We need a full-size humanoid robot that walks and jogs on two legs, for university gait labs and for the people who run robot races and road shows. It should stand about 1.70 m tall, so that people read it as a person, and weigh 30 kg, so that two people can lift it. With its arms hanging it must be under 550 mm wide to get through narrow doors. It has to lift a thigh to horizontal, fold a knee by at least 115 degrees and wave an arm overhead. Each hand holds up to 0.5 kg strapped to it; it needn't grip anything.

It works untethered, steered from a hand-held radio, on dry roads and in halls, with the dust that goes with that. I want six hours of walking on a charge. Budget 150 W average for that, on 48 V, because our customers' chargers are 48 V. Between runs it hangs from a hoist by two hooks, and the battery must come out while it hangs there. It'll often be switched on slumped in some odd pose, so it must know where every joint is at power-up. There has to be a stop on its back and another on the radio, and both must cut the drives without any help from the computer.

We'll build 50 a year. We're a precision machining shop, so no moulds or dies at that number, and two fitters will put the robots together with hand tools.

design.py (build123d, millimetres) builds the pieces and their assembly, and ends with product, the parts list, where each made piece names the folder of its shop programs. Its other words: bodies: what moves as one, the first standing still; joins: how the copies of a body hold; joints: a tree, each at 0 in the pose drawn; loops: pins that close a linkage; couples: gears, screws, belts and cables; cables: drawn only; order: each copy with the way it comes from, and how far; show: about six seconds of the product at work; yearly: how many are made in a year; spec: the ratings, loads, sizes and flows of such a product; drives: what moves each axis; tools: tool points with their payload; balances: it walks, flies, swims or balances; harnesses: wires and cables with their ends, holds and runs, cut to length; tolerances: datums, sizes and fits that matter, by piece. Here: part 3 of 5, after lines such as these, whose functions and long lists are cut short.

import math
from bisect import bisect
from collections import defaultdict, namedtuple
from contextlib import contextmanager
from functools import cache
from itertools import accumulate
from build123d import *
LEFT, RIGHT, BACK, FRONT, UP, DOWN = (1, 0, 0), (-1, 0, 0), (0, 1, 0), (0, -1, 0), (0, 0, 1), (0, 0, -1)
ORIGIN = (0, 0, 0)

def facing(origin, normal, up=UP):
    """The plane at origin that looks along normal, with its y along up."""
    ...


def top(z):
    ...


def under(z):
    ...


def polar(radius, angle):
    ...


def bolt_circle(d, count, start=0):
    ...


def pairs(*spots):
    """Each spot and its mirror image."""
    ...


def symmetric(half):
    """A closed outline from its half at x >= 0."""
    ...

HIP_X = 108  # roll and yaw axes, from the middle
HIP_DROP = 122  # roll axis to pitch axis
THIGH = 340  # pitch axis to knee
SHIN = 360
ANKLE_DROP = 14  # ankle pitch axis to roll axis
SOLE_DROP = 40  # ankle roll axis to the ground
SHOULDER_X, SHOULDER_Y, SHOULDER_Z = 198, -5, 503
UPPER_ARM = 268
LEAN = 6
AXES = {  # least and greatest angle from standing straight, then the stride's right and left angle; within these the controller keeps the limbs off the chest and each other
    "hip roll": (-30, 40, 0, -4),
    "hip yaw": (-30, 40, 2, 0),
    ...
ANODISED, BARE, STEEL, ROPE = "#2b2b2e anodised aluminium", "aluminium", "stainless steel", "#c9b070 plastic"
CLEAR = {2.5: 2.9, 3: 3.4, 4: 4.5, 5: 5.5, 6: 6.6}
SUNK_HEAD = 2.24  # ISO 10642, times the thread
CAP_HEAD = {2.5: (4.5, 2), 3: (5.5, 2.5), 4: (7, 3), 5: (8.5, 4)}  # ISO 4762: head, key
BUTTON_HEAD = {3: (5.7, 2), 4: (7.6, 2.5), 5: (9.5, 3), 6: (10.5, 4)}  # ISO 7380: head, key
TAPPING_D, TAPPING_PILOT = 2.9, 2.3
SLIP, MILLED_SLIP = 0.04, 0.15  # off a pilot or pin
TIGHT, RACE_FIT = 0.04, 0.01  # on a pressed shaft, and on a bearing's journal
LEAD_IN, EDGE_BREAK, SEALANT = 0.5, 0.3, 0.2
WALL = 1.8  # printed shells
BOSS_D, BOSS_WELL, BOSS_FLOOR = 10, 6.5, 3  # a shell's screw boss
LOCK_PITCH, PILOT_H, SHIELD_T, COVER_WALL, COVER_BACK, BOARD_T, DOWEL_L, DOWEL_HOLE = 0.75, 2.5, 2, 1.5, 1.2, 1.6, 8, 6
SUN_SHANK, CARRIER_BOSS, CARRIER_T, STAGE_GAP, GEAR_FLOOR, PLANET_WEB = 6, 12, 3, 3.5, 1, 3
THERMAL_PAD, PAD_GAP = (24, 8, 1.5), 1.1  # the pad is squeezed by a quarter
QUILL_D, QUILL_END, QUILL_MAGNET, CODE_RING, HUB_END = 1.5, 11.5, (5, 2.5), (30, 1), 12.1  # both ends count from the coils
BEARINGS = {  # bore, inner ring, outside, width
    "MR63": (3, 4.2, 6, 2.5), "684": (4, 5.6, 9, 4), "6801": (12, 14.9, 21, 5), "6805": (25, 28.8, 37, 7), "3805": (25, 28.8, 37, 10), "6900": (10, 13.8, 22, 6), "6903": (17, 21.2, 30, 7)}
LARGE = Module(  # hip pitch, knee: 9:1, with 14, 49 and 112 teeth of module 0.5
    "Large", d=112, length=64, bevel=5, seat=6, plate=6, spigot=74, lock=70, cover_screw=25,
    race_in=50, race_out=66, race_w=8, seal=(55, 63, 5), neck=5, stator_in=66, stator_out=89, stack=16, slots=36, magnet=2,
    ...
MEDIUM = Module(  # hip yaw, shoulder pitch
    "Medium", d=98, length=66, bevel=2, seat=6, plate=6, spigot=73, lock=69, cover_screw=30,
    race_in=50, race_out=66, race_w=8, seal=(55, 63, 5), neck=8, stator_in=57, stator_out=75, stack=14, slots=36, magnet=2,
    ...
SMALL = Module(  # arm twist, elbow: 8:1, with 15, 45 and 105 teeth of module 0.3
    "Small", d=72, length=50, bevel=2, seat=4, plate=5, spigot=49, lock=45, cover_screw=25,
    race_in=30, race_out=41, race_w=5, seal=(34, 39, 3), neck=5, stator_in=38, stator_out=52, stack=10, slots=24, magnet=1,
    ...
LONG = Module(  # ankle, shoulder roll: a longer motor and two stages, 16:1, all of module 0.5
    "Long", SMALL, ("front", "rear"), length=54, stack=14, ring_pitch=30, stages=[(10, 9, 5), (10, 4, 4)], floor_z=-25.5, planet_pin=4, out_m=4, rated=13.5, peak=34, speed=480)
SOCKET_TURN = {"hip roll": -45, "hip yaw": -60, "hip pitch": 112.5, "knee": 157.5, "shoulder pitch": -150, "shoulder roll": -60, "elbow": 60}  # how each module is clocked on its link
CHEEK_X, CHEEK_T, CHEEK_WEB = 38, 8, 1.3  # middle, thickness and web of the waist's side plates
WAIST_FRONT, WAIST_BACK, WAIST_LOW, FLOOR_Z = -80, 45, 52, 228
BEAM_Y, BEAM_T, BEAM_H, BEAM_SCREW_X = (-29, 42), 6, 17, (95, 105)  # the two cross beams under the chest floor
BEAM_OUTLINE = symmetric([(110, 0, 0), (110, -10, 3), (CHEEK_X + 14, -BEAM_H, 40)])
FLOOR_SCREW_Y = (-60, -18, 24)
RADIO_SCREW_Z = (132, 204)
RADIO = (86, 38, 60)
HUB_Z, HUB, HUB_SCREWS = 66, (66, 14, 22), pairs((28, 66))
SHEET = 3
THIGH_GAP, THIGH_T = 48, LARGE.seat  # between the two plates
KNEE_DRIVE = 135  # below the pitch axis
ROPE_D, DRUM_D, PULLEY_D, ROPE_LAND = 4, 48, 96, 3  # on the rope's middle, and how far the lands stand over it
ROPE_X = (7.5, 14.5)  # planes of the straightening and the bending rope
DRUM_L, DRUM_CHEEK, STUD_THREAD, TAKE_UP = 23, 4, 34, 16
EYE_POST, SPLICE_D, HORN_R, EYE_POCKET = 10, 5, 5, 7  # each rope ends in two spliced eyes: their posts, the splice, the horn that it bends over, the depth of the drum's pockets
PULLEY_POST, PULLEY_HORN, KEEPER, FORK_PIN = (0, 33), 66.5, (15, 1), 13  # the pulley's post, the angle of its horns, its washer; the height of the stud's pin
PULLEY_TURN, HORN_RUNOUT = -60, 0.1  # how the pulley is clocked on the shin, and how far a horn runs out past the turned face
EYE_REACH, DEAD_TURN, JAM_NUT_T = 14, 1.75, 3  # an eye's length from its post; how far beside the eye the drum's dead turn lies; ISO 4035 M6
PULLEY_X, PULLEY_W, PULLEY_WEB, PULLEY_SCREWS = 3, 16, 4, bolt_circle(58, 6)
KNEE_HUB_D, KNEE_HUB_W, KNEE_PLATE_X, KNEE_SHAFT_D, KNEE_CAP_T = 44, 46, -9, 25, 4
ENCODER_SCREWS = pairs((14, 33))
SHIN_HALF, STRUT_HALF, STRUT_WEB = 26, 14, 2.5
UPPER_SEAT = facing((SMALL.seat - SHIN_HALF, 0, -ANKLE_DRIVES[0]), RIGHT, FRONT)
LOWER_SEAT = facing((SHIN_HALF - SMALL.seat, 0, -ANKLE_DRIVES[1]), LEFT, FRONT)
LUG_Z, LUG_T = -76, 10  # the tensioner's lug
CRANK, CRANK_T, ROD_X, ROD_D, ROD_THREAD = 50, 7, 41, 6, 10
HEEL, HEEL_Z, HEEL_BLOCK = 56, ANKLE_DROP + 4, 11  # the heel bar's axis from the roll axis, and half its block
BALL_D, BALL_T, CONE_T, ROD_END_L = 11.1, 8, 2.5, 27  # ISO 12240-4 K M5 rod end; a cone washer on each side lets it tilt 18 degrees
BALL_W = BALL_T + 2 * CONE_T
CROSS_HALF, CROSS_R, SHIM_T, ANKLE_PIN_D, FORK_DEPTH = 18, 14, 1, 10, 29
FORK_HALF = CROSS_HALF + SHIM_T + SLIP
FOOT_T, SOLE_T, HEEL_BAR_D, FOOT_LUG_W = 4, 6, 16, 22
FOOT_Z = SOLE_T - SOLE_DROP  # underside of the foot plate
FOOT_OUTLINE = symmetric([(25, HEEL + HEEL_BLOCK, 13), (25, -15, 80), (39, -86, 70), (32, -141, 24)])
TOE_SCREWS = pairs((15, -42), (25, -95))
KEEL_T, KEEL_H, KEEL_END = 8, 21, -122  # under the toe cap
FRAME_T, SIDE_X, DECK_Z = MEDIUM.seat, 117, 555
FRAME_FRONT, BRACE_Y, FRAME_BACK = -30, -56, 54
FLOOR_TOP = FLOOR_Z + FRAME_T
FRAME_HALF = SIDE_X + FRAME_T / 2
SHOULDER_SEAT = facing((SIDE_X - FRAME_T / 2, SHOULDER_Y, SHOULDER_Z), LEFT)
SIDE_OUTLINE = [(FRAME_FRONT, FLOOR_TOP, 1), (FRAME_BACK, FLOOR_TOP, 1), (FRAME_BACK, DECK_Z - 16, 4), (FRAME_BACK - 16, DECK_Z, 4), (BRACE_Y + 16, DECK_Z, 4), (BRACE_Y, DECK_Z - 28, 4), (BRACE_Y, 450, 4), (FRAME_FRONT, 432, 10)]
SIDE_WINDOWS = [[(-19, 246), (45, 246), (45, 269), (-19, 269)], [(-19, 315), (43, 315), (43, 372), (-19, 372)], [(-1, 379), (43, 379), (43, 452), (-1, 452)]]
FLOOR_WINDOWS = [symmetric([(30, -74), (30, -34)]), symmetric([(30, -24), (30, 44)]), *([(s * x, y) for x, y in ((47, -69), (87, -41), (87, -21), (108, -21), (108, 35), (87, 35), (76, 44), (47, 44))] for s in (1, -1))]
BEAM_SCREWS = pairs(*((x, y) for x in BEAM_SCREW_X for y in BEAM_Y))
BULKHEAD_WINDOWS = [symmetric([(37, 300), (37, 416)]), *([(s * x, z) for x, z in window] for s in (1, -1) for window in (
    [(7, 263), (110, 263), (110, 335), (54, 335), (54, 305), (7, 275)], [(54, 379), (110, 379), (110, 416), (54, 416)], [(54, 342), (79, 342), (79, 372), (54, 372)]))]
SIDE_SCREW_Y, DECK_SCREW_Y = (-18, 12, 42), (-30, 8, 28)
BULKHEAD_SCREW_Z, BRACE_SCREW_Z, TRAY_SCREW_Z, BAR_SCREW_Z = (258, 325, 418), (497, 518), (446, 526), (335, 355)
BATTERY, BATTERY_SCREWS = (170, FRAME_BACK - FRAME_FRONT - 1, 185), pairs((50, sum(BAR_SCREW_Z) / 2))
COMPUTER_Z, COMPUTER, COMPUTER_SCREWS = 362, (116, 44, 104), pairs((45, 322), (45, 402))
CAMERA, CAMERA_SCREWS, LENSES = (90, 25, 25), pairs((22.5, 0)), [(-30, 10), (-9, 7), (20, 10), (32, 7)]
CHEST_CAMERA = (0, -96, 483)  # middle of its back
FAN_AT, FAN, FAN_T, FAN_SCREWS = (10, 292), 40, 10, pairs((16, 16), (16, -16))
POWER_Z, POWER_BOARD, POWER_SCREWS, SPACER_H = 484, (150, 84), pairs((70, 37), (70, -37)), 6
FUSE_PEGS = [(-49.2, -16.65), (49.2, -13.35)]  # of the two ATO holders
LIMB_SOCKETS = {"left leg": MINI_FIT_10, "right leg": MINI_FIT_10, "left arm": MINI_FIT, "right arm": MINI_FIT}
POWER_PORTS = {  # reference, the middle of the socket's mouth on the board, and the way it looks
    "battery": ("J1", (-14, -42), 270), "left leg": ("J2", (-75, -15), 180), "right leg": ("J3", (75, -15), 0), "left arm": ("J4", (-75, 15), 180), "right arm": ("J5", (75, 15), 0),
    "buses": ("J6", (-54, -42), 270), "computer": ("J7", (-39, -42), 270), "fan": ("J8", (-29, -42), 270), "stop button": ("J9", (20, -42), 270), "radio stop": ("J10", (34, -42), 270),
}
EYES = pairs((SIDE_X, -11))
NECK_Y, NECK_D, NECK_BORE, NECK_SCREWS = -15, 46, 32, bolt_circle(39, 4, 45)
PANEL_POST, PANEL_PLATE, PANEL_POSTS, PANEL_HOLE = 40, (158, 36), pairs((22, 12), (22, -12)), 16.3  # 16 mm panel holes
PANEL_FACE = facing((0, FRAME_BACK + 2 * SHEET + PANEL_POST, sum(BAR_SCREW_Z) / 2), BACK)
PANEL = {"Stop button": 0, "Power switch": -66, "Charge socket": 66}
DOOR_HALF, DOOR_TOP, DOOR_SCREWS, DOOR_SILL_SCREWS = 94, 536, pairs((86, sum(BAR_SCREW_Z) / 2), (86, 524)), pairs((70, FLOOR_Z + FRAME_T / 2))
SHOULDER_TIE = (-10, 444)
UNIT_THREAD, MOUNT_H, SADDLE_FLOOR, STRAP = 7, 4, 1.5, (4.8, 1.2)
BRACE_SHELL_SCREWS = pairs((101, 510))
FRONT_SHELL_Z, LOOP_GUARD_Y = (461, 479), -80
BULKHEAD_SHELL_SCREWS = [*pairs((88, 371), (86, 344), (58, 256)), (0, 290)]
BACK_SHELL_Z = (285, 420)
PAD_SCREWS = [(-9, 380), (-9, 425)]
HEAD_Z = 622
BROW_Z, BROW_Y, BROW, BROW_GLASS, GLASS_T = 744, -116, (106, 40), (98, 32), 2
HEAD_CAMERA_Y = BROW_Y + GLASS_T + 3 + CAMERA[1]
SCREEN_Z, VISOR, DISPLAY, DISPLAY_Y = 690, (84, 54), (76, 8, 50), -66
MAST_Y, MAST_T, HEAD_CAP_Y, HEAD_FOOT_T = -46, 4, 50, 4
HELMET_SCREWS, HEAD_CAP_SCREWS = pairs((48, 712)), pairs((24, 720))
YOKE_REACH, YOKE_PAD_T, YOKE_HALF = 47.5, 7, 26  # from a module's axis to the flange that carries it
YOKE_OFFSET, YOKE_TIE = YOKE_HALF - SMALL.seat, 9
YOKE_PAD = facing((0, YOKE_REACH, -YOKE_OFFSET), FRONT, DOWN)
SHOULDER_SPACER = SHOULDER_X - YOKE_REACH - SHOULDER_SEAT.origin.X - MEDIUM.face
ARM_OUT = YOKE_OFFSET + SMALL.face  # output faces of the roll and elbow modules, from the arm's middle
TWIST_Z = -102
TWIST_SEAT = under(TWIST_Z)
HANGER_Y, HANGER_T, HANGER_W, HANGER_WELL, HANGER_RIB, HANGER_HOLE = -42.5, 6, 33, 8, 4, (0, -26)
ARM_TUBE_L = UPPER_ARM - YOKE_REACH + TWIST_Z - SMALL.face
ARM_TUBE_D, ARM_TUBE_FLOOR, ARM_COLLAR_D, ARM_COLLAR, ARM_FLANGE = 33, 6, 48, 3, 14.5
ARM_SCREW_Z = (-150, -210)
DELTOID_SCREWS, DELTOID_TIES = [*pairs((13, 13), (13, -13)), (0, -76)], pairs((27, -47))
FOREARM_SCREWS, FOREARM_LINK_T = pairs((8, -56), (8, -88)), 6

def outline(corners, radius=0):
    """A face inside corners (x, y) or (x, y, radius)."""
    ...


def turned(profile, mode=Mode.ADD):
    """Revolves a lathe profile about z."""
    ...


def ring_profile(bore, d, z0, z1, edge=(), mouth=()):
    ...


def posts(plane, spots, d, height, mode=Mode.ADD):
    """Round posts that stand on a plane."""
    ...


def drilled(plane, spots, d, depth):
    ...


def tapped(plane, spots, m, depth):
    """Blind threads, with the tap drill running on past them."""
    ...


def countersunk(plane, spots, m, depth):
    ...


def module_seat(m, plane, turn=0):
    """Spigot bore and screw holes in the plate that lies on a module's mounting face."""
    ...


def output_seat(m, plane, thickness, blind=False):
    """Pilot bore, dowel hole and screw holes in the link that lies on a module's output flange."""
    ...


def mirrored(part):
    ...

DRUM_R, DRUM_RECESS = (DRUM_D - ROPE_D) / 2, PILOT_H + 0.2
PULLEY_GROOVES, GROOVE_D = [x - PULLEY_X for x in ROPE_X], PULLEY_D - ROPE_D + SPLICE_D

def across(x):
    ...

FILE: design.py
def make_ankle_cross():
    """Two bearings on the pitch axis, and two on the roll axis below it."""
    _, _, seat, width = BEARINGS["6900"]
    with BuildPart() as part:
        with BuildSketch(Plane.YZ):
            add(outline(symmetric([(CROSS_HALF, -ANKLE_DROP - CROSS_R, 1), (CROSS_HALF, CROSS_R, 14)])))
        extrude(amount=CROSS_HALF, both=True)
        with BuildSketch(Plane.XZ):
            add(outline(symmetric([(CROSS_HALF, -ANKLE_DROP - CROSS_R, 14), (CROSS_HALF, CROSS_R + 1, 0)])))
        extrude(amount=CROSS_HALF, both=True, mode=Mode.INTERSECT)
        for way, z in ((LEFT, 0), (RIGHT, 0), (FRONT, -ANKLE_DROP), (BACK, -ANKLE_DROP)):
            face = facing((0, 0, z), way).offset(CROSS_HALF)
            drilled(face, [(0, 0)], seat, width)
            drilled(face, [(0, 0)], seat - 4, width + 0.5)
            drilled(face, [(0, 0)], ANKLE_PIN_D + 1, CROSS_HALF)
    return part.part


ANKLE_PIN_L = 2 * SHIN_HALF - 0.05  # the washer seats on the pin once the bearings' end play is taken up
ANKLE_PIN_BORE = (5.5, -34)  # diameter and floor
ANKLE_PIN_PROFILE = [(0, ANKLE_PIN_BORE[1]), (ANKLE_PIN_BORE[0] / 2, ANKLE_PIN_BORE[1]), (ANKLE_PIN_BORE[0] / 2, 2), (7.5, 2, LEAD_IN), (7.5, 0), (ANKLE_PIN_D / 2 - 0.01, 0), (ANKLE_PIN_D / 2 - 0.01, -ANKLE_PIN_L, LEAD_IN), (0, -ANKLE_PIN_L)]
HEEL_BAR_HALF = [((HEEL_BAR_D + TIGHT) / 2, FOOT_LUG_W / 2), (5.8, ROD_X - BALL_W / 2, EDGE_BREAK), (0, ROD_X - BALL_W / 2)]
HEEL_BAR_PROFILE = [(r, -z, *edge) for r, z, *edge in reversed(HEEL_BAR_HALF)] + HEEL_BAR_HALF


def make_ankle_pin():
    with BuildPart() as part:
        turned(ANKLE_PIN_PROFILE)
        tapped(under(-ANKLE_PIN_L), [(0, 0)], 6, 10)
    return part.part


def make_heel_bar():
    with BuildPart() as part:
        turned(HEEL_BAR_PROFILE)
        for end in (top(ROD_X - BALL_W / 2), under(BALL_W / 2 - ROD_X)):
            tapped(end, [(0, 0)], 5, 9)
    return part.part


def make_foot_plate():
    deck, heel = FOOT_Z + FOOT_T, HEEL + HEEL_BLOCK
    with BuildPart() as part:
        with BuildSketch(top(FOOT_Z)):
            add(outline(FOOT_OUTLINE))
        extrude(amount=FOOT_T)
        with BuildSketch(Plane.YZ):  # both lugs, the bridge under the cross, and the heel block
            add(outline([(-SHIN_HALF, deck, 0), (-FORK_HALF, deck, 0), (-FORK_HALF, 9, 1), (-SHIN_HALF, 9, 1)]))
            add(outline([(FORK_HALF, deck, 0), (SHIN_HALF, deck, 0), (SHIN_HALF, 9, 1), (FORK_HALF, 9, 1)]))
            add(outline(symmetric([(FORK_HALF, deck), (FORK_HALF, -CROSS_R - 3)])))
            add(outline([(HEEL - HEEL_BLOCK, deck, 0), (heel, deck, 0), (heel, HEEL_Z + HEEL_BLOCK, 10), (HEEL - HEEL_BLOCK, HEEL_Z + HEEL_BLOCK, 10)]))
            add(outline([(FORK_HALF, deck), (HEEL, deck), (HEEL, -CROSS_R - 3), (FORK_HALF, -CROSS_R - 3)]))
        extrude(amount=FOOT_LUG_W / 2, both=True)
        with BuildSketch(Plane.YZ):  # keel
            add(outline([(-SHIN_HALF, deck), (-SHIN_HALF, deck + KEEL_H), (-SHIN_HALF - 7, deck + KEEL_H), (KEEL_END, deck + 3), (KEEL_END, deck)]))
        extrude(amount=KEEL_T / 2, both=True)
        fillet([edge for edge in part.edges().filter_by(Axis.Z).filter_by_position(Axis.Y, -SHIN_HALF - 0.1, 0.1 - SHIN_HALF) if abs(edge.center().X) < KEEL_T], 6.5)
        drilled(facing((0, SHIN_HALF, 0), BACK), [(0, 0)], ANKLE_PIN_D, 2 * SHIN_HALF)
        drilled(facing((0, heel, 0), BACK), [(0, 0)], 13, 2 * HEEL_BLOCK)  # the roll pin's screw goes in here
        drilled(across(FOOT_LUG_W / 2), [(HEEL, HEEL_Z)], HEEL_BAR_D, FOOT_LUG_W)
        drilled(under(FOOT_Z), TOE_SCREWS, CLEAR[3], FOOT_T)
    return part.part


def make_sole():
    with BuildPart() as part:
        with BuildSketch(top(-SOLE_DROP)):
            add(outline(FOOT_OUTLINE))
            with Locations(*TOE_SCREWS):
                Circle(BOSS_WELL / 2, mode=Mode.SUBTRACT)
        extrude(amount=SOLE_T)
    return part.part


# ================================================================ chest frame and neck
def on_sides(places):
    """Screws into the edges of both side plates."""
    return pairs(*((SIDE_X, v) for v in places))

def make_chest_floor():
    with BuildPart() as part:
        with BuildSketch(top(FLOOR_Z)):
            add(outline(symmetric([(48, WAIST_FRONT), (FRAME_HALF + 3, FRAME_FRONT), (FRAME_HALF + 3, FRAME_BACK)]), 4))
            add([outline(window, 6) for window in FLOOR_WINDOWS], mode=Mode.SUBTRACT)
        extrude(amount=FRAME_T)
        countersunk(top(FLOOR_TOP), pairs(*((CHEEK_X, y) for y in FLOOR_SCREW_Y)), 5, FRAME_T)
        countersunk(top(FLOOR_TOP), BEAM_SCREWS, 3, FRAME_T)
        countersunk(under(FLOOR_Z), on_sides(SIDE_SCREW_Y), 3, FRAME_T)
        tapped(facing((0, FRAME_BACK, 0), BACK), DOOR_SILL_SCREWS, 3, 6.5)
    return part.part


def make_floor_beam():
    """Stands on edge under the floor, and carries both side plates on the waist's cheeks."""
    with BuildPart() as part:
        with BuildSketch(Plane.XZ):
            add(outline(BEAM_OUTLINE))
        extrude(amount=BEAM_T / 2, both=True)
        tapped(top(0), pairs(*((x, 0) for x in BEAM_SCREW_X)), 3, 6.5)
    return part.part


@cache
def make_left_chest_side():
    outside = across(FRAME_HALF)
    with BuildPart() as part:
        with BuildSketch(outside):
            add(outline(SIDE_OUTLINE))
            add([outline(window, 7) for window in SIDE_WINDOWS], mode=Mode.SUBTRACT)
            with Locations(FAN_AT):
                Circle(FAN / 2 - 2, mode=Mode.SUBTRACT)
            with Locations((EYES[0][1], DECK_Z + 1)):  # room for the lifting eye's shank
                Circle(4.5, mode=Mode.SUBTRACT)
        extrude(amount=-FRAME_T)
        module_seat(MEDIUM, SHOULDER_SEAT, SOCKET_TURN["shoulder pitch"])
        drilled(outside, [*PAD_SCREWS, SHOULDER_TIE] + [(FAN_AT[0] + y, FAN_AT[1] + z) for y, z in FAN_SCREWS], 3, FRAME_T)
        edges = [(DOWN, [(y, FLOOR_TOP) for y in SIDE_SCREW_Y]), (UP, [(y, DECK_Z) for y in DECK_SCREW_Y]),
                 (FRONT, [(FRAME_FRONT, z) for z in BULKHEAD_SCREW_Z] + [(BRACE_Y, z) for z in BRACE_SCREW_Z + FRONT_SHELL_Z]),
                 (BACK, [(FRAME_BACK, z) for z in TRAY_SCREW_Z + BAR_SCREW_Z + BACK_SHELL_Z])]
        for way, spots in edges:
            for y, z in spots:
                tapped(facing((SIDE_X, y, z), way, LEFT), [(0, 0)], 3, 8)
    return part.part


def make_right_chest_side():
    return mirrored(make_left_chest_side())


def make_shoulder_deck():
    with BuildPart() as part:
        with BuildSketch(top(DECK_Z)):
            add(outline(symmetric([(FRAME_HALF + 4, -42), (FRAME_HALF + 4, 36)]), 4))
            with Locations(*pairs((67, -3))):
                RectangleRounded(80, 58, 10, mode=Mode.SUBTRACT)
            with Locations((0, NECK_Y)):
                Circle(NECK_BORE / 2 - 3, mode=Mode.SUBTRACT)
        extrude(amount=FRAME_T)
        countersunk(top(DECK_Z + FRAME_T), on_sides(DECK_SCREW_Y), 3, FRAME_T)
        countersunk(facing((0, NECK_Y, DECK_Z), DOWN, BACK), NECK_SCREWS, 3, FRAME_T)
        drilled(top(DECK_Z + FRAME_T), EYES, 6, FRAME_T)  # M6 lifting eyes
    return part.part


def make_chest_bulkhead():
    """Stands before the battery and carries the computer."""
    face = facing((0, FRAME_FRONT - SHEET, 0), FRONT)
    with BuildPart() as part:
        with BuildSketch(face):
            add(outline(symmetric([(FRAME_HALF + 3, FLOOR_TOP + 12), (FRAME_HALF + 3, BULKHEAD_SCREW_Z[-1] + 7)]), 4))
            add([outline(window, 6) for window in BULKHEAD_WINDOWS], mode=Mode.SUBTRACT)
        extrude(amount=-SHEET)
        drilled(face, on_sides(BULKHEAD_SCREW_Z), CLEAR[3], SHEET)
        drilled(face, BULKHEAD_SHELL_SCREWS, 3, SHEET)
        countersunk(facing((0, FRAME_FRONT, 0), BACK), COMPUTER_SCREWS, 3, SHEET)
    return part.part


def make_chest_brace():
    face = facing((0, BRACE_Y - SHEET, 0), FRONT)
    with BuildPart() as part:
        with BuildSketch(face):
            add(outline(symmetric([(FRAME_HALF + 3, FRONT_SHELL_Z[0] - 7), (FRAME_HALF + 3, BRACE_SCREW_Z[-1] + 6)]), 4))
            with Locations(*pairs((63, 489))):
                RectangleRounded(62, 54, 8, mode=Mode.SUBTRACT)
        extrude(amount=-SHEET)
        drilled(face, on_sides(BRACE_SCREW_Z + FRONT_SHELL_Z) + [(x, CHEST_CAMERA[2]) for x, _ in CAMERA_SCREWS], CLEAR[3], SHEET)
        drilled(face, BRACE_SHELL_SCREWS, 3, SHEET)
    return part.part


def make_camera_spacer():
    face = facing(CHEST_CAMERA, FRONT)
    with BuildPart() as part:
        with BuildSketch(face):
            SlotOverall(58, 16)
            SlotOverall(32, 10, mode=Mode.SUBTRACT)
            with Locations(*CAMERA_SCREWS):
                Circle(CLEAR[3] / 2, mode=Mode.SUBTRACT)
        extrude(amount=CHEST_CAMERA[1] - BRACE_Y + SHEET)
    return part.part


def make_power_tray():
    face = facing((0, FRAME_BACK + SHEET, POWER_Z), BACK)
    with BuildPart() as part:
        with BuildSketch(face):
            RectangleRounded(2 * FRAME_HALF + 6, 98, 4)
            RectangleRounded(128, 76, 8, mode=Mode.SUBTRACT)
            with Locations(*pairs((94, 0))):
                RectangleRounded(32, 66, 8, mode=Mode.SUBTRACT)
        extrude(amount=-SHEET)
        drilled(face, on_sides(z - POWER_Z for z in TRAY_SCREW_Z), CLEAR[3], SHEET)
        drilled(face, POWER_SCREWS + [(x, z - POWER_Z) for x, z in DOOR_SCREWS[2:]], 3, SHEET)
    return part.part


def make_power_board():
    with BuildPart() as part:
        with BuildSketch():
            RectangleRounded(*POWER_BOARD, 3)
        extrude(amount=BOARD_T)
        drilled(top(BOARD_T), POWER_SCREWS, 3.2, BOARD_T)
        drilled(top(BOARD_T), FUSE_PEGS, 2.4, BOARD_T)
        for limb, kind in LIMB_SOCKETS.items():  # the sockets' pegs
            x, y = POWER_PORTS[limb][1]
            drilled(top(BOARD_T), [(x - math.copysign(kind.peg_back, x), y + peg) for peg in kind.pegs], 3, BOARD_T)
    return part.part


def make_battery_bar():
    face = facing((0, FRAME_BACK + SHEET, 0), BACK)
    with BuildPart() as part:
        with BuildSketch(face):
            add(outline(symmetric([(FRAME_HALF + 3, BAR_SCREW_Z[0] - 6), (FRAME_HALF + 3, BAR_SCREW_Z[1] + 6)]), 4))
        extrude(amount=-SHEET)
        drilled(face, on_sides(BAR_SCREW_Z), CLEAR[3], SHEET)
        drilled(face, BATTERY_SCREWS, CLEAR[4], SHEET)
        drilled(face, DOOR_SCREWS[:2], 3, SHEET)
        countersunk(facing((0, FRAME_BACK, PANEL_FACE.origin.Z), FRONT), PANEL_POSTS, 3, SHEET)
    return part.part


def make_switch_panel():
    """Stands on four posts round the stop button, so that a blow on it goes into the frame."""
    with BuildPart() as part:
        with BuildSketch(PANEL_FACE):
            RectangleRounded(*PANEL_PLATE, 8)
        extrude(amount=-SHEET)
        drilled(PANEL_FACE, [(x, 0) for x in PANEL.values()], PANEL_HOLE, SHEET)
        drilled(PANEL_FACE, PANEL_POSTS, CLEAR[3], SHEET)
    return part.part


NECK_L = HEAD_Z - WALL - DECK_Z - FRAME_T
NECK_WAIST, NECK_RIM = NECK_BORE + 4, 12
NECK_PROFILE = [(NECK_BORE / 2, 0), (NECK_D / 2, 0, LEAD_IN), (NECK_D / 2, NECK_RIM), (NECK_WAIST / 2, NECK_RIM), (NECK_WAIST / 2, NECK_L - NECK_RIM), (NECK_D / 2, NECK_L - NECK_RIM), (NECK_D / 2, NECK_L, LEAD_IN), (NECK_BORE / 2, NECK_L)]


def make_neck_post():
    with BuildPart() as part:
        turned(NECK_PROFILE)
        for end in (top(NECK_L), under(0)):
            tapped(end, NECK_SCREWS, 3, 9)
    return part.part


def make_head_frame():
    """Foot and mast for camera, display, helmet and cap."""
    foot, mast = Plane((0, NECK_Y, HEAD_Z + WALL)), facing((0, MAST_Y, 0), FRONT)
    with BuildPart() as part:
        with BuildSketch(foot):
            RectangleRounded(56, 2 * (NECK_Y - MAST_Y + MAST_T), 3)
            Circle(NECK_BORE / 2, mode=Mode.SUBTRACT)
        extrude(amount=HEAD_FOOT_T)
        with BuildSketch(mast):
            add(outline(symmetric([(25, HEAD_Z + WALL, 0), (54, 704, 6), (54, 718, 6), (32, BROW_Z + 10, 6)])))
            with Locations((0, SCREEN_Z), (0, BROW_Z - 2)):
                RectangleRounded(24, 16, 4, mode=Mode.SUBTRACT)
        extrude(amount=MAST_T)
        for side in (1, -1):
            with BuildSketch(across(side * 22)):
                add(outline([(MAST_Y, HEAD_Z + 4), (NECK_Y + 25, HEAD_Z + 4), (MAST_Y, SCREEN_Z - 10)]))
            extrude(amount=side * 3)
        for z, face in ((SCREEN_Z, DISPLAY_Y), (BROW_Z, HEAD_CAMERA_Y)):
            spots = [(x, z) for x, _ in CAMERA_SCREWS]
            posts(mast, spots, BOSS_D, MAST_Y - face)
            posts(mast, spots, CLEAR[3], MAST_Y - face, Mode.SUBTRACT)
        posts(facing((0, MAST_Y, 0), BACK), HEAD_CAP_SCREWS, 8, HEAD_CAP_Y - MAST_Y)
        drilled(facing((0, HEAD_CAP_Y, 0), BACK), HEAD_CAP_SCREWS, TAPPING_PILOT, 12)
        posts(mast, HELMET_SCREWS, CLEAR[3], MAST_T, Mode.SUBTRACT)
        posts(foot, NECK_SCREWS, CLEAR[3], HEAD_FOOT_T, Mode.SUBTRACT)
    return part.part


# ================================================================ arm
SPACER_PROFILE = [(MEDIUM.pilot / 2, 0, LEAD_IN), (24.5, 0, LEAD_IN), (24.5, SHOULDER_SPACER, LEAD_IN), ((MEDIUM.pilot - SLIP) / 2, SHOULDER_SPACER),
                  ((MEDIUM.pilot - SLIP) / 2, SHOULDER_SPACER + PILOT_H, LEAD_IN), (14, SHOULDER_SPACER + PILOT_H), (14, SHOULDER_SPACER - 3), (MEDIUM.pilot / 2, SHOULDER_SPACER - 3)]


def make_shoulder_spacer():
    """Leads the pitch module's output out of the chest; the arm's cable winds round it."""
    with BuildPart() as part:
        turned(SPACER_PROFILE)
        drilled(top(SHOULDER_SPACER), MEDIUM.out_spots, CLEAR[4], SHOULDER_SPACER)
        drilled(top(SHOULDER_SPACER), MEDIUM.dowel_spots, MEDIUM.dowel, DOWEL_HOLE)
        drilled(under(0), MEDIUM.dowel_spots, MEDIUM.dowel + 0.1, 4)
        drilled(top(SHOULDER_SPACER), bolt_circle(40.5, 6, 90)[1:], 6, SHOULDER_SPACER)
    return part.part


def make_arm_yoke():
    """Carries a small module square to a flange, at shoulder and elbow alike."""
    with BuildPart() as part:
        with BuildSketch():
            add(outline(symmetric([(SMALL.d / 2, -SMALL.d / 2, SMALL.d / 2 - 0.5), (SMALL.d / 2, 12, 30), (YOKE_HALF, YOKE_REACH - 12, 12), (YOKE_HALF, YOKE_REACH, 0)])))
        extrude(amount=SMALL.seat)
        with BuildSketch(YOKE_PAD):
            add(outline(symmetric([(YOKE_HALF, -YOKE_OFFSET, 0), (YOKE_HALF, YOKE_HALF, YOKE_HALF - 0.5)])))
        extrude(amount=YOKE_PAD_T)
        module_seat(SMALL, top(0))
        output_seat(MEDIUM, YOKE_PAD, YOKE_PAD_T)
        for side in (1, -1):  # for a cable saddle
            tapped(facing((side * YOKE_HALF, YOKE_REACH - YOKE_PAD_T / 2, YOKE_TIE - YOKE_OFFSET), (side, 0, 0)), [(0, 0)], 3, 5.5)
    return part.part


def make_arm_hanger():
    """Hangs on the shoulder roll module's output and carries the twist module."""
    front, shelf = facing((0, HANGER_Y, 0), FRONT), TWIST_Z - SMALL.seat
    with BuildPart() as part:
        with BuildSketch(top(shelf)) as plan:
            Circle(SMALL.d / 2)
            Rectangle(HANGER_W, -HANGER_Y, align=(Align.CENTER, Align.MAX))
            fillet(plan.vertices().filter_by_position(Axis.Y, -35, -20), 7)
        extrude(amount=SMALL.seat)
        with BuildSketch(top(shelf)):  # rib under the shelf's root
            add(outline(symmetric([(HANGER_W / 2, HANGER_Y + 2), (HANGER_W / 2, -31.5)])))
        extrude(amount=-HANGER_RIB)
        for low, depth in ((shelf, HANGER_T), (TWIST_Z + SMALL.length + 12, -HANGER_Y - ARM_OUT)):
            with BuildSketch(front):
                add(outline(symmetric([(HANGER_W / 2, low, 0), (HANGER_W / 2, HANGER_W / 2, 3)])))
            extrude(amount=-depth)
        module_seat(SMALL, TWIST_SEAT)
        output_seat(LONG, facing((0, -ARM_OUT, 0), FRONT), -HANGER_Y - ARM_OUT)
        drilled(front, [(0, 0)], LONG.out_pcd + CAP_HEAD[LONG.out_m][0] + 0.5, HANGER_WELL)
        drilled(front, DELTOID_SCREWS, 3, -HANGER_Y - ARM_OUT)
        drilled(front, [HANGER_HOLE], 16, -HANGER_Y - ARM_OUT)
    return part.part


COLLAR_Z = TWIST_Z - SMALL.face - ARM_SCREW_Z[0]
ARM_TUBE_PROFILE = [(SMALL.pilot / 2, 0, LEAD_IN), (ARM_TUBE_D / 2, 0, LEAD_IN), (ARM_TUBE_D / 2, COLLAR_Z - ARM_COLLAR), (ARM_COLLAR_D / 2, COLLAR_Z - ARM_COLLAR), (ARM_COLLAR_D / 2, COLLAR_Z + ARM_COLLAR),
                    (ARM_TUBE_D / 2, COLLAR_Z + ARM_COLLAR), (ARM_TUBE_D / 2, ARM_TUBE_L - ARM_FLANGE), (ARM_COLLAR_D / 2, ARM_TUBE_L - ARM_FLANGE), (ARM_COLLAR_D / 2, ARM_TUBE_L, LEAD_IN),
                    ((MEDIUM.pilot - SLIP) / 2, ARM_TUBE_L), ((MEDIUM.pilot - SLIP) / 2, ARM_TUBE_L + PILOT_H, LEAD_IN), (ARM_TUBE_D / 2 - 2, ARM_TUBE_L + PILOT_H),
                    (ARM_TUBE_D / 2 - 2, ARM_TUBE_FLOOR), (SMALL.pilot / 2, ARM_TUBE_FLOOR)]


def make_upper_arm_tube():
    """z runs down the arm from the twist module's output."""
    with BuildPart() as part:
        turned(ARM_TUBE_PROFILE)
        output_seat(SMALL, top(0), ARM_TUBE_FLOOR)
        tapped(top(ARM_TUBE_L), MEDIUM.out_spots, 4, 10.5)
        drilled(top(ARM_TUBE_L), MEDIUM.dowel_spots, MEDIUM.dowel, DOWEL_HOLE)
        for way in (FRONT, BACK):
            drilled(facing(ORIGIN, way).offset(ARM_COLLAR_D / 2), [(0, TWIST_Z - SMALL.face - z) for z in ARM_SCREW_Z], 3, 12)
    return part.part


def make_elbow_link():
    with BuildPart() as part:
        with BuildSketch():
            add(outline(symmetric([(25, 24, 22), (14, -97, 8)])))
        extrude(amount=FOREARM_LINK_T)
        output_seat(SMALL, top(0), FOREARM_LINK_T)
        drilled(top(FOREARM_LINK_T), FOREARM_SCREWS, CLEAR[3], FOREARM_LINK_T)
    return part.part


# ================================================================ bought parts
def screw(kind, m, length):
    """A screw to its standard, with its socket."""
    r, tip = m / 2, [(0, -length), (m / 2, -length, 0.1 * m)]
    if kind == "Cap":
        (d, key), height = CAP_HEAD[m], m
        head = [(r, 0), (d / 2, 0), (d / 2, height, 0.1 * m)]
    elif kind == "Countersunk":
        key, height = BUTTON_HEAD[m][1], 0
        head = [(r, (1 - SUNK_HEAD) * r), (SUNK_HEAD * r, 0)]
    elif kind == "Button":
        (d, key), height = BUTTON_HEAD[m], 0.55 * m
        head = [(r, 0), (d / 2, 0), (d / 2, 0.1 * m), (0.42 * d, 0.3 * m), (0.25 * d, height)]
    else:
        key, height, tip = 2, 2.4, [(0, -length), (0.3, -length), (r, 2.3 - length)]
        head = [(r, 0), (2.75, 0), (2.75, height, 1)]
    with BuildPart() as part:
        turned([*tip, *head, (0, height)])
        with BuildSketch(top(height)):
            RegularPolygon(key / 2, 6, major_radius=False)
        extrude(amount=-0.4 * m, mode=Mode.SUBTRACT)
    return part.part


def nut(height):
    """A plain M6 nut."""
    with BuildPart() as part:
        with BuildSketch():
            RegularPolygon(5, 6, major_radius=False)
            Circle(3, mode=Mode.SUBTRACT)
        extrude(amount=height)
    return part.part


def lock_nut():
    """ISO 7040 M6."""
    with BuildPart() as part:
        add(nut(5.2))
        turned(ring_profile(6, 9, 5.2, 7))
    return part.part


def rope_stud():
    """A threaded fork terminal; its pin, along x, carries a round thimble for the rope's eye."""
    with BuildPart() as part:
        with BuildSketch(Plane.YZ):
            add(outline(symmetric([(4.5, 0, 0), (8.5, FORK_PIN + 7, 6.5)])))
        extrude(amount=SPLICE_D / 2 + 2, both=True)
        with Locations((0, 0, FORK_PIN)):
            Box(SPLICE_D, 20, EYE_POST + 2 * ROPE_D + 0.4, mode=Mode.SUBTRACT)
            Cylinder(EYE_POST / 2, SPLICE_D, rotation=(0, 90, 0))
        turned([(0, -STUD_THREAD), (3, -STUD_THREAD, LEAD_IN), (3, 0), (0, 0)])
    return part.part


def rope_turn(d, z=0):
    """A closed turn of rope about z."""
    turned([(d / 2 + r, z + h) for r, h in bolt_circle(ROPE_D, 8)])


def rope_eye(reach=EYE_REACH):
    """The eye at a rope's end, round a post along z; its splice leaves toward +y."""
    root = (EYE_POST + ROPE_D - 1) / 2
    with BuildPart() as part:
        rope_turn(EYE_POST + ROPE_D + 0.1)
        posts(facing((0, root, 0), BACK), [(0, 0)], SPLICE_D - 0.6, reach - root)
    return part.part


def drum_rope_eye():
    """An eye with the dead turn that follows it on the drum; the drum's end lies toward +z."""
    with BuildPart() as part:
        add(rope_eye(DRUM_R - 0.2))
        posts(facing((0, DRUM_R - 2, DEAD_TURN - 0.5), BACK), [(0, 0)], ROPE_D / 2, ROPE_D)
        rope_turn(DRUM_D + 0.1, DEAD_TURN)
    return part.part


def knee_rope():
    """The working turn on the drum at the origin, the free strand, and a turn on the knee pulley; x is the wheels' axis."""
    span = THIGH - KNEE_DRIVE
    y, z = polar(1, 180 - math.degrees(math.asin((PULLEY_D - DRUM_D) / 2 / span)))
    start, end = Vector(0, y, z) * DRUM_D / 2, Vector(0, y, z) * PULLEY_D / 2 + Vector(0, 0, -span)
    with BuildPart() as part:
        for drop, d in ((0, DRUM_D), (span, PULLEY_D)):
            with BuildSketch(Plane((0, d / 2, -drop))):
                RegularPolygon(ROPE_D / 2, 8)
            revolve(axis=Axis((0, 0, -drop), LEFT))
        posts(Plane(start, z_dir=end - start), [(0, 0)], ROPE_D - 0.5, (end - start).length)
    return part.part


def rod_end():
    """The M5 rod end's housing: the eye's axis is x, its shank points to -z."""
    with BuildPart() as part:
        posts(across(-3), [(0, 0)], 18, 6)
        turned([(0, -ROD_END_L), (4.5, -ROD_END_L), (4.5, -14), (2.8, -9), (2.8, -7), (0, -7)])
        Sphere(BALL_D / 2 + 0.03, rotation=(0, 90, 0), mode=Mode.SUBTRACT)
        drilled(under(-ROD_END_L), [(0, 0)], 5, ROD_THREAD + 2)
    return part.part


def rod_end_ball():
    with BuildPart() as part:
        Sphere(BALL_D / 2)
        Cylinder(BALL_D, BALL_T, mode=Mode.INTERSECT)
        Hole(2.55)
    return part.part


def cone_washer():
    """Its small face lies on a rod end's ball."""
    with BuildPart() as part:
        turned([(2.55, 0), (3.5, 0), (3.5, 0.7), (5.5, CONE_T - 0.5), (5.5, CONE_T), (2.55, CONE_T)])
    return part.part


def unit(size, spots, corner=3):
    """A boxed unit that stands on z = 0, with M3 threads in its back."""
    width, depth, height = size
    with BuildPart() as part:
        with BuildSketch():
            RectangleRounded(width, height, corner)
        extrude(amount=depth)
        drilled(under(0), spots, 3, UNIT_THREAD)
    return part.part


def depth_camera():
    with BuildPart() as part:
        add(unit(CAMERA, CAMERA_SCREWS, 12))
        for x, d in LENSES:
            drilled(top(CAMERA[1]), [(x, 0)], d, 1.2)
            posts(top(CAMERA[1] - 1.2), [(x, 0)], d / 2, 0.8)
    return part.part


def computer():
    with BuildPart() as part:
        add(unit(COMPUTER, [(x, z - COMPUTER_Z) for x, z in COMPUTER_SCREWS], 6))
        with BuildSketch(top(COMPUTER[1])):  # cooling fins
            with GridLocations(8, 0, 12, 1):
                Rectangle(5, COMPUTER[2])
        extrude(amount=-8, mode=Mode.SUBTRACT)
    return part.part


def service_hub():
    with BuildPart() as part:
        add(unit(HUB, [(x, 0) for x, _ in HUB_SCREWS]))
        with BuildSketch(top(HUB[1])):
            with Locations(*pairs((10, 0), (21, 0))):
                Rectangle(5.5, 13)
        extrude(amount=-6, mode=Mode.SUBTRACT)
    return part.part


def radio():
    face = facing((0, WAIST_BACK, sum(RADIO_SCREW_Z) / 2), BACK)
    with BuildPart() as part:
        with BuildSketch(face):
            RectangleRounded(RADIO[0], RADIO[2], 6)
        extrude(amount=RADIO[1])
        fillet(part.edges().group_by(Axis.Y)[-1], 4)
        with BuildSketch(face):
            RectangleRounded(RADIO[0] + 2, RADIO[2] + 22, 3)
        extrude(amount=SHEET)
        drilled(facing((0, WAIST_BACK + SHEET, 0), BACK), pairs(*((CHEEK_X, z) for z in RADIO_SCREW_Z)), CLEAR[3], SHEET)
    return part.part


def battery():
    with BuildPart() as part:
        with Locations((0, FRAME_BACK, FLOOR_TOP)):
            Box(*BATTERY, align=(Align.CENTER, Align.MAX, Align.MIN))
        fillet(part.edges().filter_by(Axis.Z), 6)
        drilled(facing((0, FRAME_BACK, 0), BACK), BATTERY_SCREWS, 4, 10.5)
    return part.part


def fan():
    with BuildPart() as part:
        with BuildSketch():
            RectangleRounded(FAN, FAN, 3)
            Circle(FAN / 2 - 1.5, mode=Mode.SUBTRACT)
            Circle(9)
            with PolarLocations(13.5, 7):
                Rectangle(11, 4)
        extrude(amount=FAN_T)
        drilled(top(FAN_T), FAN_SCREWS, CLEAR[3], FAN_T)
    return part.part


def encoder_head():
    """Reads the magnet ring on the shin."""
    with BuildPart() as part:
        with BuildSketch():
            add(outline(symmetric([(18, 23), (18, 37)]), 2))
        extrude(amount=THIGH_GAP / 2 + KNEE_PLATE_X - 2.5)
        drilled(under(0), ENCODER_SCREWS, 3, UNIT_THREAD)
    return part.part


def lifting_eye():
    with BuildPart() as part:
        turned([(0, -7.5), (3, -7.5, LEAD_IN), (3, 0), (6, 0), (6, 12, 1), (0, 12)])
        with Locations((0, 0, 22)):
            Torus(12, 2.5, rotation=(90, 0, 0))
    return part.part


def panel_unit(*head):
    """A button or socket for a 16 mm panel hole, with the profile of its head."""
    with BuildPart() as part:
        turned([(0, -24), (7.5, -24), (7.5, -10), (8, -10), (8, 0), *head])
    return part.part


def panel_post():
    with BuildPart() as part:
        with BuildSketch():
            RegularPolygon(3, 6, major_radius=False)
        extrude(amount=PANEL_POST)
        for end in (top(PANEL_POST), under(0)):
            drilled(end, [(0, 0)], 3, UNIT_THREAD)
    return part.part


def tie_saddle():
    """A cable tie's seat for one screw; the cable runs along y."""
    with BuildPart() as part:
        Box(7, 13, MOUNT_H, align=(Align.CENTER, Align.CENTER, Align.MIN))
        with Locations((0, 4.7, 2), (0, -4.7, 2)):
            Box(7, 2.4, 1.4, mode=Mode.SUBTRACT)
        drilled(top(MOUNT_H), [(0, 0)], 6, MOUNT_H - SADDLE_FLOOR)
        drilled(top(MOUNT_H), [(0, 0)], CLEAR[3], MOUNT_H)
    return part.part


def tie_strap():
    """A long cable tie round a large module; its head takes a second tie for the cable."""
    width, thickness = STRAP
    with BuildPart() as part:
        turned(ring_profile(LARGE.d, LARGE.d + 2 * thickness, -width / 2, width / 2))
        with Locations((0, LARGE.d / 2 + 0.2, 0)):
            Box(10, 7, MOUNT_H - 0.2, align=(Align.CENTER, Align.MIN, Align.CENTER))
        with Locations((0, LARGE.d / 2 + 2.2, 0)):
            Box(5, 7, 1.6, mode=Mode.SUBTRACT)
    return part.part


def tie_mount():
    with BuildPart() as part:
        Box(12, 12, 1, align=(Align.CENTER, Align.CENTER, Align.MIN))
        Box(5, 9, MOUNT_H, align=(Align.CENTER, Align.CENTER, Align.MIN))
        with Locations((0, 0, 1.9)):
            Box(5, 5, 1.8, mode=Mode.SUBTRACT)
    return part.part


# ================================================================ assembly line
def stride(axis, hand):
    """An axis's angle in the stride, for the left (1) or right (-1) limb."""
    return AXES[axis][2 + (hand > 0)]


def chain(hand, links):
    """Frames of a limb's links in the trunk's frame, by the name of each joint."""
    frames, frame = {}, Location()
    for joint, at, axis in links:
        frame = frame * Location(at, axis, stride(joint, hand))
        frames[joint] = frame
    return frames


LEG = [("hip roll", (HIP_X, 0, 0), FRONT), ("hip yaw", ORIGIN, UP), ("hip pitch", (0, 0, -HIP_DROP), RIGHT), ("knee", (0, 0, -THIGH), LEFT),
       ("ankle pitch", (0, 0, -SHIN), RIGHT), ("ankle roll", (0, 0, -ANKLE_DROP), FRONT)]
ARM = [("shoulder pitch", (SHOULDER_X, SHOULDER_Y, SHOULDER_Z), RIGHT), ("shoulder roll", ORIGIN, FRONT), ("arm twist", ORIGIN, DOWN), ("elbow", (0, 0, -UPPER_ARM), RIGHT)]
KNEE_ROPES = ("Straightening knee rope", "Bending knee rope")
JOINT_AXIS = {joint: axis for joint, _, axis in LEG + ARM}
STANCE = Rot(LEAN, 0, 0) * chain(1, LEG)["ankle roll"]
TRUNK = Pos(0, 0, -min((STANCE * Pos(x, y, -SOLE_DROP)).position.Z for x, y, _ in FOOT_OUTLINE)) * Rot(LEAN, 0, 0)
HERE = Location()


class Record:
    """Notes each copy's place, body, joins and step as the robot is put together. The right limbs are placed as mirror images of the left."""

    def __init__(self):
        self.places, self.bodies, self.screw_sizes, self.modules = defaultdict(list), defaultdict(list, trunk=[]), {}, {}
        self.joins, self.joints, self.couples, self.loops, self.drives, self.ropes, self.tools, self.harnesses, self.steps = ([] for _ in range(9))
        self.hand, self.last, self.legs, self.arms = 1, None, {}, {}

    def named(self, name):
        return name if name == "trunk" else f"{'left' if self.hand > 0 else 'right'} {name}"

    def point(self, frame, at=ORIGIN):
        x, y, z = (frame * Pos(*at)).position
        return [round(v, 4) for v in (TRUNK * Pos(self.hand * x, y, z)).position]

    def way(self, frame, way=UP):
        return [round((b - a) / 1000, 7) for a, b in zip(self.point(frame), self.point(frame, Vector(way).normalized() * 1000))]

    def place(self, piece, body, frame):
        x, z = (Vector(self.way(frame, way)) for way in (LEFT, UP))
        self.places[piece].append(Plane(self.point(frame), x_dir=x * self.hand, z_dir=z).location)
        self.last = f"{piece}-{len(self.places[piece])}"
        self.bodies[self.named(body)].append(self.last)
        return self.last

    def step(self, copies, frame, way=UP, travel=30):
        self.steps.append({"put": copies, "from": self.way(frame, way), "travel": travel})

    def detour(self, frame, *moves):
        """Gives the last step a way of several straight moves, from its place outward."""
        self.steps[-1] = {"put": self.steps[-1]["put"], "path": [[far * v for v in self.way(frame, way)] for way, far in moves]}

    def put(self, piece, body, frame, way=UP, travel=30, **joins):
        """Places one copy, which comes from way in its own frame; joins are given as press=copy or glue=copy."""
        copy = self.place(piece, body, frame)
        self.step([copy], frame, way, travel)
        self.joins += [[copy, other, how] for how, other in joins.items()]
        return copy

    def screws(self, kind, m, length, body, frame, plane, spots):
        """A ring or row of screws. Machine screws come with a nylon locking patch (DIN 267-28)."""
        piece = f"Tapping screw {m:g}x{length:g}" if kind == "Tapping" else f"{kind} screw M{m:g}x{length:g}, thread lock"
        self.screw_sizes[piece] = kind, m, length
        copies = [self.place(piece, body, frame * plane.location * Pos(*spot)) for spot in spots]
        self.step(copies, frame * plane.location, UP, length + 5)
        return copies[-1]

    def bearing(self, name, inner_body, outer_body, frame, way, seat=None, shaft=None, travel=30):
        inner, outer = self.place(f"{name} inner ring", inner_body, frame), self.place(f"{name} outer ring", outer_body, frame)
        self.step([inner, outer], frame, way, travel)
        self.joins += [join for join in ([inner, shaft, "press"], [outer, seat, "glue"]) if join[1]]  # the glue is retaining compound, which heat lets go
        return inner, outer

    @contextmanager
    def aside(self, name, frame, way=UP, travel=80):
        """Builds a sub-assembly on the bench, then brings it in."""
        outer, self.steps = self.steps, []
        yield
        outer.append({"group": name, "steps": self.steps})
        self.steps = outer
        self.step(["@" + name], frame, way, travel)

    def joint(self, name, on, moves, frame, axis=UP, **more):
        self.joints.append({"name": self.named(name), "type": "hinge", "on": self.named(on), "moves": self.named(moves), "at": self.point(frame), "axis": [self.hand * v for v in self.way(frame, axis)], **more})

    def axis(self, name, on, moves, frame):
        self.joint(name, on, moves, frame, JOINT_AXIS[name], range=[end - stride(name, self.hand) for end in AXES[name][:2]])


robot = Record()


def seal_name(m):
    return "Output seal {}x{}x{}".format(*m.seal)


def fit_module(m, joint, fixed, moving, seat, output, sense=1, lift=0):
    """Builds a drive module and screws it to its link. seat is the housing's frame, output that of the flange; with lift it comes in from the side, so far off its seat."""
    front, motor, rear, rotor = m.front.name, m.motor.name, m.rear.name, f"{joint} rotor"
    motor_seat, rear_seat = (seat * Pos(0, 0, m.coil_z - owner.coil_z) for owner in (m.motor, m.rear))
    with robot.aside(robot.named(f"{joint} module"), seat, DOWN):
        case = robot.put(f"{m.name} housing", fixed, seat)
        robot.put(f"{m.name} ring gear", fixed, seat, travel=45, press=case, glue=case)  # pressed in wet with retaining compound
        with robot.aside(robot.named(f"{joint} output"), seat, UP, 60):
            if m.rim_screws:
                flange = robot.put(f"{front} output flange", moving, output)
                robot.bearing(f"{front} output bearing", moving, fixed, seat, DOWN, shaft=flange)
                carrier = robot.put(f"{m.name} planet carrier", moving, output, DOWN)
                robot.screws("Countersunk", 3, 10, moving, output, under(-m.race_w - CARRIER_T), m.rim_screws)
            else:
                carrier = robot.put(f"{m.name} planet carrier", moving, output)
                robot.bearing(f"{front} output bearing", moving, fixed, seat, UP, shaft=carrier)
                flange = robot.put(f"{front} output flange", moving, output)
                robot.screws("Countersunk", 4, 10, moving, output, top(m.face + PILOT_H), [(0, 0)])
            pilot, _ = robot.bearing(f"Sun bearing {m.sun_bearing}", rotor, moving, seat * Pos(0, 0, -m.race_w - CARRIER_T), DOWN, seat=carrier, travel=45)
            robot.put(f"Dowel {m.dowel:g}x{m.dowel_l}", moving, output * Pos(*m.dowel_spots[0], m.face + 3 - m.dowel_l), press=flange if m.rim_screws else carrier)
        with robot.aside(robot.named(f"{joint} seal"), seat, UP, 30):
            lock = robot.put(f"{front} lock ring", fixed, seat, glue=case)  # the glue is thread lock
            robot.put(seal_name(m), fixed, seat * Pos(0, 0, m.seat - m.seal[2]), DOWN, press=lock)
        coils = robot.put(f"{motor} motor stator", fixed, motor_seat, DOWN, 45, glue=case)
        with robot.aside(robot.named(rotor), seat, DOWN, 50):
            hub = robot.put(f"{rear} rotor hub", rotor, rear_seat)
            magnets = robot.put(f"{motor} motor rotor", rotor, motor_seat, glue=hub)
            sun = robot.put(f"{m.name} sun gear", rotor, seat, press=hub)
            journal, race = robot.bearing("Rotor bearing", rotor, fixed, seat * Pos(0, 0, m.coil_z - 9.5), DOWN)
        shield = robot.put(f"{rear} end shield", fixed, rear_seat, DOWN)
        robot.put("Rotor code ring", rotor, seat * Pos(0, 0, m.coil_z - HUB_END), DOWN, glue=hub)
        robot.put("Encoder magnet", moving, output * Pos(0, 0, m.coil_z - QUILL_END), DOWN, glue=carrier)
        robot.put("Thermal pad", fixed, seat * Pos(0, m.pad_y, m.board_z + (PAD_GAP - THERMAL_PAD[2]) / 2), DOWN, glue=shield)
        board = robot.put(f"{rear} driver board", fixed, seat * under(m.board_z).location, solder=coils)
        robot.screws("Cap", 2.5, 6, fixed, seat, under(m.board_z - BOARD_T), m.board_spots)
        robot.put(f"{rear} plug bezel", fixed, rear_seat, BACK, glue=board)
        lid = robot.put(f"{rear} cover", fixed, rear_seat, DOWN, 40)
        robot.screws("Cap", 2.5, m.cover_screw, fixed, seat, under(m.rim_z + 6.5 - m.cover_screw), m.cover_spots)
    if lift:
        robot.detour(seat, (DOWN, lift), (BACK, 2 * m.d))
    robot.screws("Countersunk", m.mount_m, m.mount_screw, fixed, seat, top(m.seat), m.mount_spots)
    robot.joins += [[pilot, sun, "glue"], [journal, hub, "glue"], [race, shield, "glue"]]  # slip fits with retaining compound, so that no press goes through the balls
    robot.joint(rotor, fixed, rotor, seat, (0, 0, sense))
    robot.couples.append({"follows": robot.named(rotor), "drive": robot.named(joint), "ratio": m.ratio, "between": [sun, carrier], "unit": True})
    robot.modules[robot.named(joint)] = {"size": m, "seat": seat, "board": board, "cover": lid, "motor": [coils, magnets]}


def drive(axis, module=None, gain=1, **more):
    """Lists the motor of an axis; gain is what ropes or a second motor add to the module's torque."""
    found = robot.modules[robot.named(module or axis)]
    m = found["size"]
    robot.drives.append({"joint": robot.named(axis), "by": found["motor"], "rated": round(m.rated * gain, 1), "peak": round(m.peak * gain, 1), "speed": m.speed, "brake": False, **more})

def fit_ankle_bearings(cross, body, frame):
    """The two bearings on frame's z axis, and their shims."""
    width = BEARINGS["6900"][3]
    for side in (1, -1):
        end = frame * facing((0, 0, side * CROSS_HALF), (0, 0, side), BACK).location
        inner, _ = robot.bearing("Ankle bearing", body, "ankle cross", end * Pos(0, 0, -width), UP, seat=cross)
        robot.put("Ankle shim", body, end, glue=inner)


def fit_ankle_pin(body, frame):
    robot.put("Ankle pin", body, frame * Pos(0, 0, SHIN_HALF), travel=60)
    robot.put("Washer M6", body, frame * under(-SHIN_HALF).location)
    robot.screws("Button", 6, 10, body, frame, under(-SHIN_HALF - 1.6), [(0, 0)])


def crank_frame(seat, heel, length):
    """The output frame of an ankle module whose push rod reaches the ball at heel."""
    x, y, z = (seat.inverse() * Pos(heel)).position
    side = z - SMALL.face - CRANK_T - BALL_W / 2
    swing = math.acos((CRANK**2 + x * x + y * y + side * side - length**2) / (2 * CRANK * math.hypot(x, y)))
    return seat * Rot(0, 0, math.degrees(min((math.atan2(y, x) + swing, math.atan2(y, x) - swing), key=math.sin)) - 90)


def lay_eye(piece, body, frame, angle, post):
    """Lays a rope's eye round the post on frame's z axis, with its splice toward angle."""
    eye = robot.place(piece, body, frame * Rot(0, 0, angle - 90))
    robot.steps.append({"put": [eye], "in_place": "wound"})
    robot.joins.append([eye, post, "linked"])


def fit_lower_leg(shin, ankle, foot):
    strut = robot.put(robot.named("shin").capitalize(), "shin", shin)
    robot.put("Knee spacer", "thigh", shin * Plane.YZ.location, travel=50)
    for side in (1, -1):
        end = shin * facing((side * KNEE_HUB_W / 2, 0, 0), (side, 0, 0)).location
        inner, _ = robot.bearing("Knee bearing", "thigh", "shin", end * Pos(0, 0, -BEARINGS["3805"][3]), UP, seat=strut)
        robot.put("Knee shim", "thigh", end, glue=inner)
    lug = shin * Pos(ROPE_X[0], -PULLEY_D / 2, LUG_Z)
    with robot.aside(robot.named("rope stud"), lug, UP, 20):
        stud = robot.put("Rope stud", "shin", lug * Pos(0, 0, LUG_T + TAKE_UP))
        robot.put("Jam nut", "shin", lug * Pos(0, 0, LUG_T), DOWN)
    robot.put("Tension nut", "shin", lug * under(0).location, travel=10)
    tail = [[robot.named("shin"), robot.point(lug, (0, 0, z)), robot.way(lug, DOWN)] for z in (-LUG_Z, LUG_T + TAKE_UP + FORK_PIN + EYE_REACH)]
    robot.ropes.append({"d": ROPE_D, "finish": ROPE, "through": tail})  # the straightening rope's own end, from the pulley to its stud
    wheel = shin * across(PULLEY_X).location * Rot(0, 0, PULLEY_TURN)
    pulley = robot.put("Knee pulley", "shin", wheel)
    robot.screws("Cap", 5, 12, "shin", shin, across(PULLEY_X + PULLEY_WEB), PULLEY_SCREWS)
    lay_eye("Shin rope eye", "shin", lug * Pos(0, 0, LUG_T + TAKE_UP + FORK_PIN) * Plane.YZ.location, 90, stud)
    lay_eye("Shin rope eye", "shin", wheel * Pos(*PULLEY_POST, PULLEY_GROOVES[1]), 138, pulley)
    robot.put("Eye keeper", "shin", wheel * Pos(*PULLEY_POST, PULLEY_W))
    robot.screws("Button", 3, 6, "shin", wheel, top(PULLEY_W + KEEPER[1]), [PULLEY_POST])
    robot.put("Knee encoder ring", "shin", shin * facing((KNEE_PLATE_X, 0, 0), RIGHT).location, glue=strut)
    with robot.aside(robot.named("foot"), shin, DOWN):
        plate = robot.put("Foot plate", "foot", foot)
        robot.put("Heel bar", "foot", foot * facing((0, HEEL, HEEL_Z), LEFT).location, travel=60, press=plate, glue=plate)  # pressed in wet with retaining compound
        with robot.aside(robot.named("ankle cross"), foot):
            cross = robot.put("Ankle cross", "ankle cross", ankle)
            fit_ankle_bearings(cross, "shin", ankle * Plane.YZ.location)
            fit_ankle_bearings(cross, "foot", foot * Plane.XZ.location)
        fit_ankle_pin("foot", foot * Plane.XZ.location)
        robot.put("Toe cap", "foot", foot, FRONT, 130)
        robot.screws("Tapping", TAPPING_D, 13, "foot", foot, under(FOOT_Z), TOE_SCREWS)
        robot.put("Sole", "foot", foot, DOWN, glue=plate)
    fit_ankle_pin("shin", shin * Pos(0, 0, -SHIN) * Plane.YZ.location)
    for level, rod, plane, side in (("upper", "Long", UPPER_SEAT, -1), ("lower", "Short", LOWER_SEAT, 1)):
        seat, crank, link = shin * plane.location, f"{level} crank", f"{level} rod"
        heel, length = foot * facing((side * ROD_X, HEEL, HEEL_Z), (side, 0, 0)).location, SHIN + plane.origin.Z
        output = crank_frame(seat, heel.position, length)
        pin = output * Pos(0, CRANK, SMALL.face + CRANK_T + BALL_W / 2)
        along = (pin.position - heel.position).normalized()
        bar = facing(pin.position, along, along.cross(Plane(seat).z_dir)).location
        robot.joint(crank, "shin", crank, seat)
        fit_module(LONG, crank, "shin", crank, seat, output)
        robot.put("Ankle crank", crank, output * Pos(0, 0, SMALL.face))
        robot.screws("Cap", LONG.out_m, 16, crank, output, top(SMALL.face + CRANK_T), LONG.out_spots)
        with robot.aside(robot.named(link), seat):
            shank = robot.put(f"{rod} push rod", link, bar * Pos(0, 0, ROD_END_L - length))
            for eye, body, ball in ((bar, crank, pin), (bar * under(-length).location, "foot", heel)):
                end, seated = robot.place("Rod end", link, eye), robot.place("Rod end ball", body, ball)
                robot.step([end, seated], eye)
                for face in (top(BALL_T / 2), under(-BALL_T / 2)):
                    robot.put("Cone washer", body, ball * face.location, travel=10, glue=seated)
                robot.joins.append([end, shank, "glue"])  # the glue is thread lock, put on once the length is set
        for body, ball in ((crank, pin), ("foot", heel)):
            robot.screws("Cap", 5, 20, body, ball, top(BALL_W / 2), [(0, 0)])
        robot.joint(link, crank, link, bar, type="ball")
        robot.loops.append({"between": [robot.named(link), robot.named("foot")], "at": robot.point(heel), "axis": robot.way(heel), "type": "ball"})
    return pulley
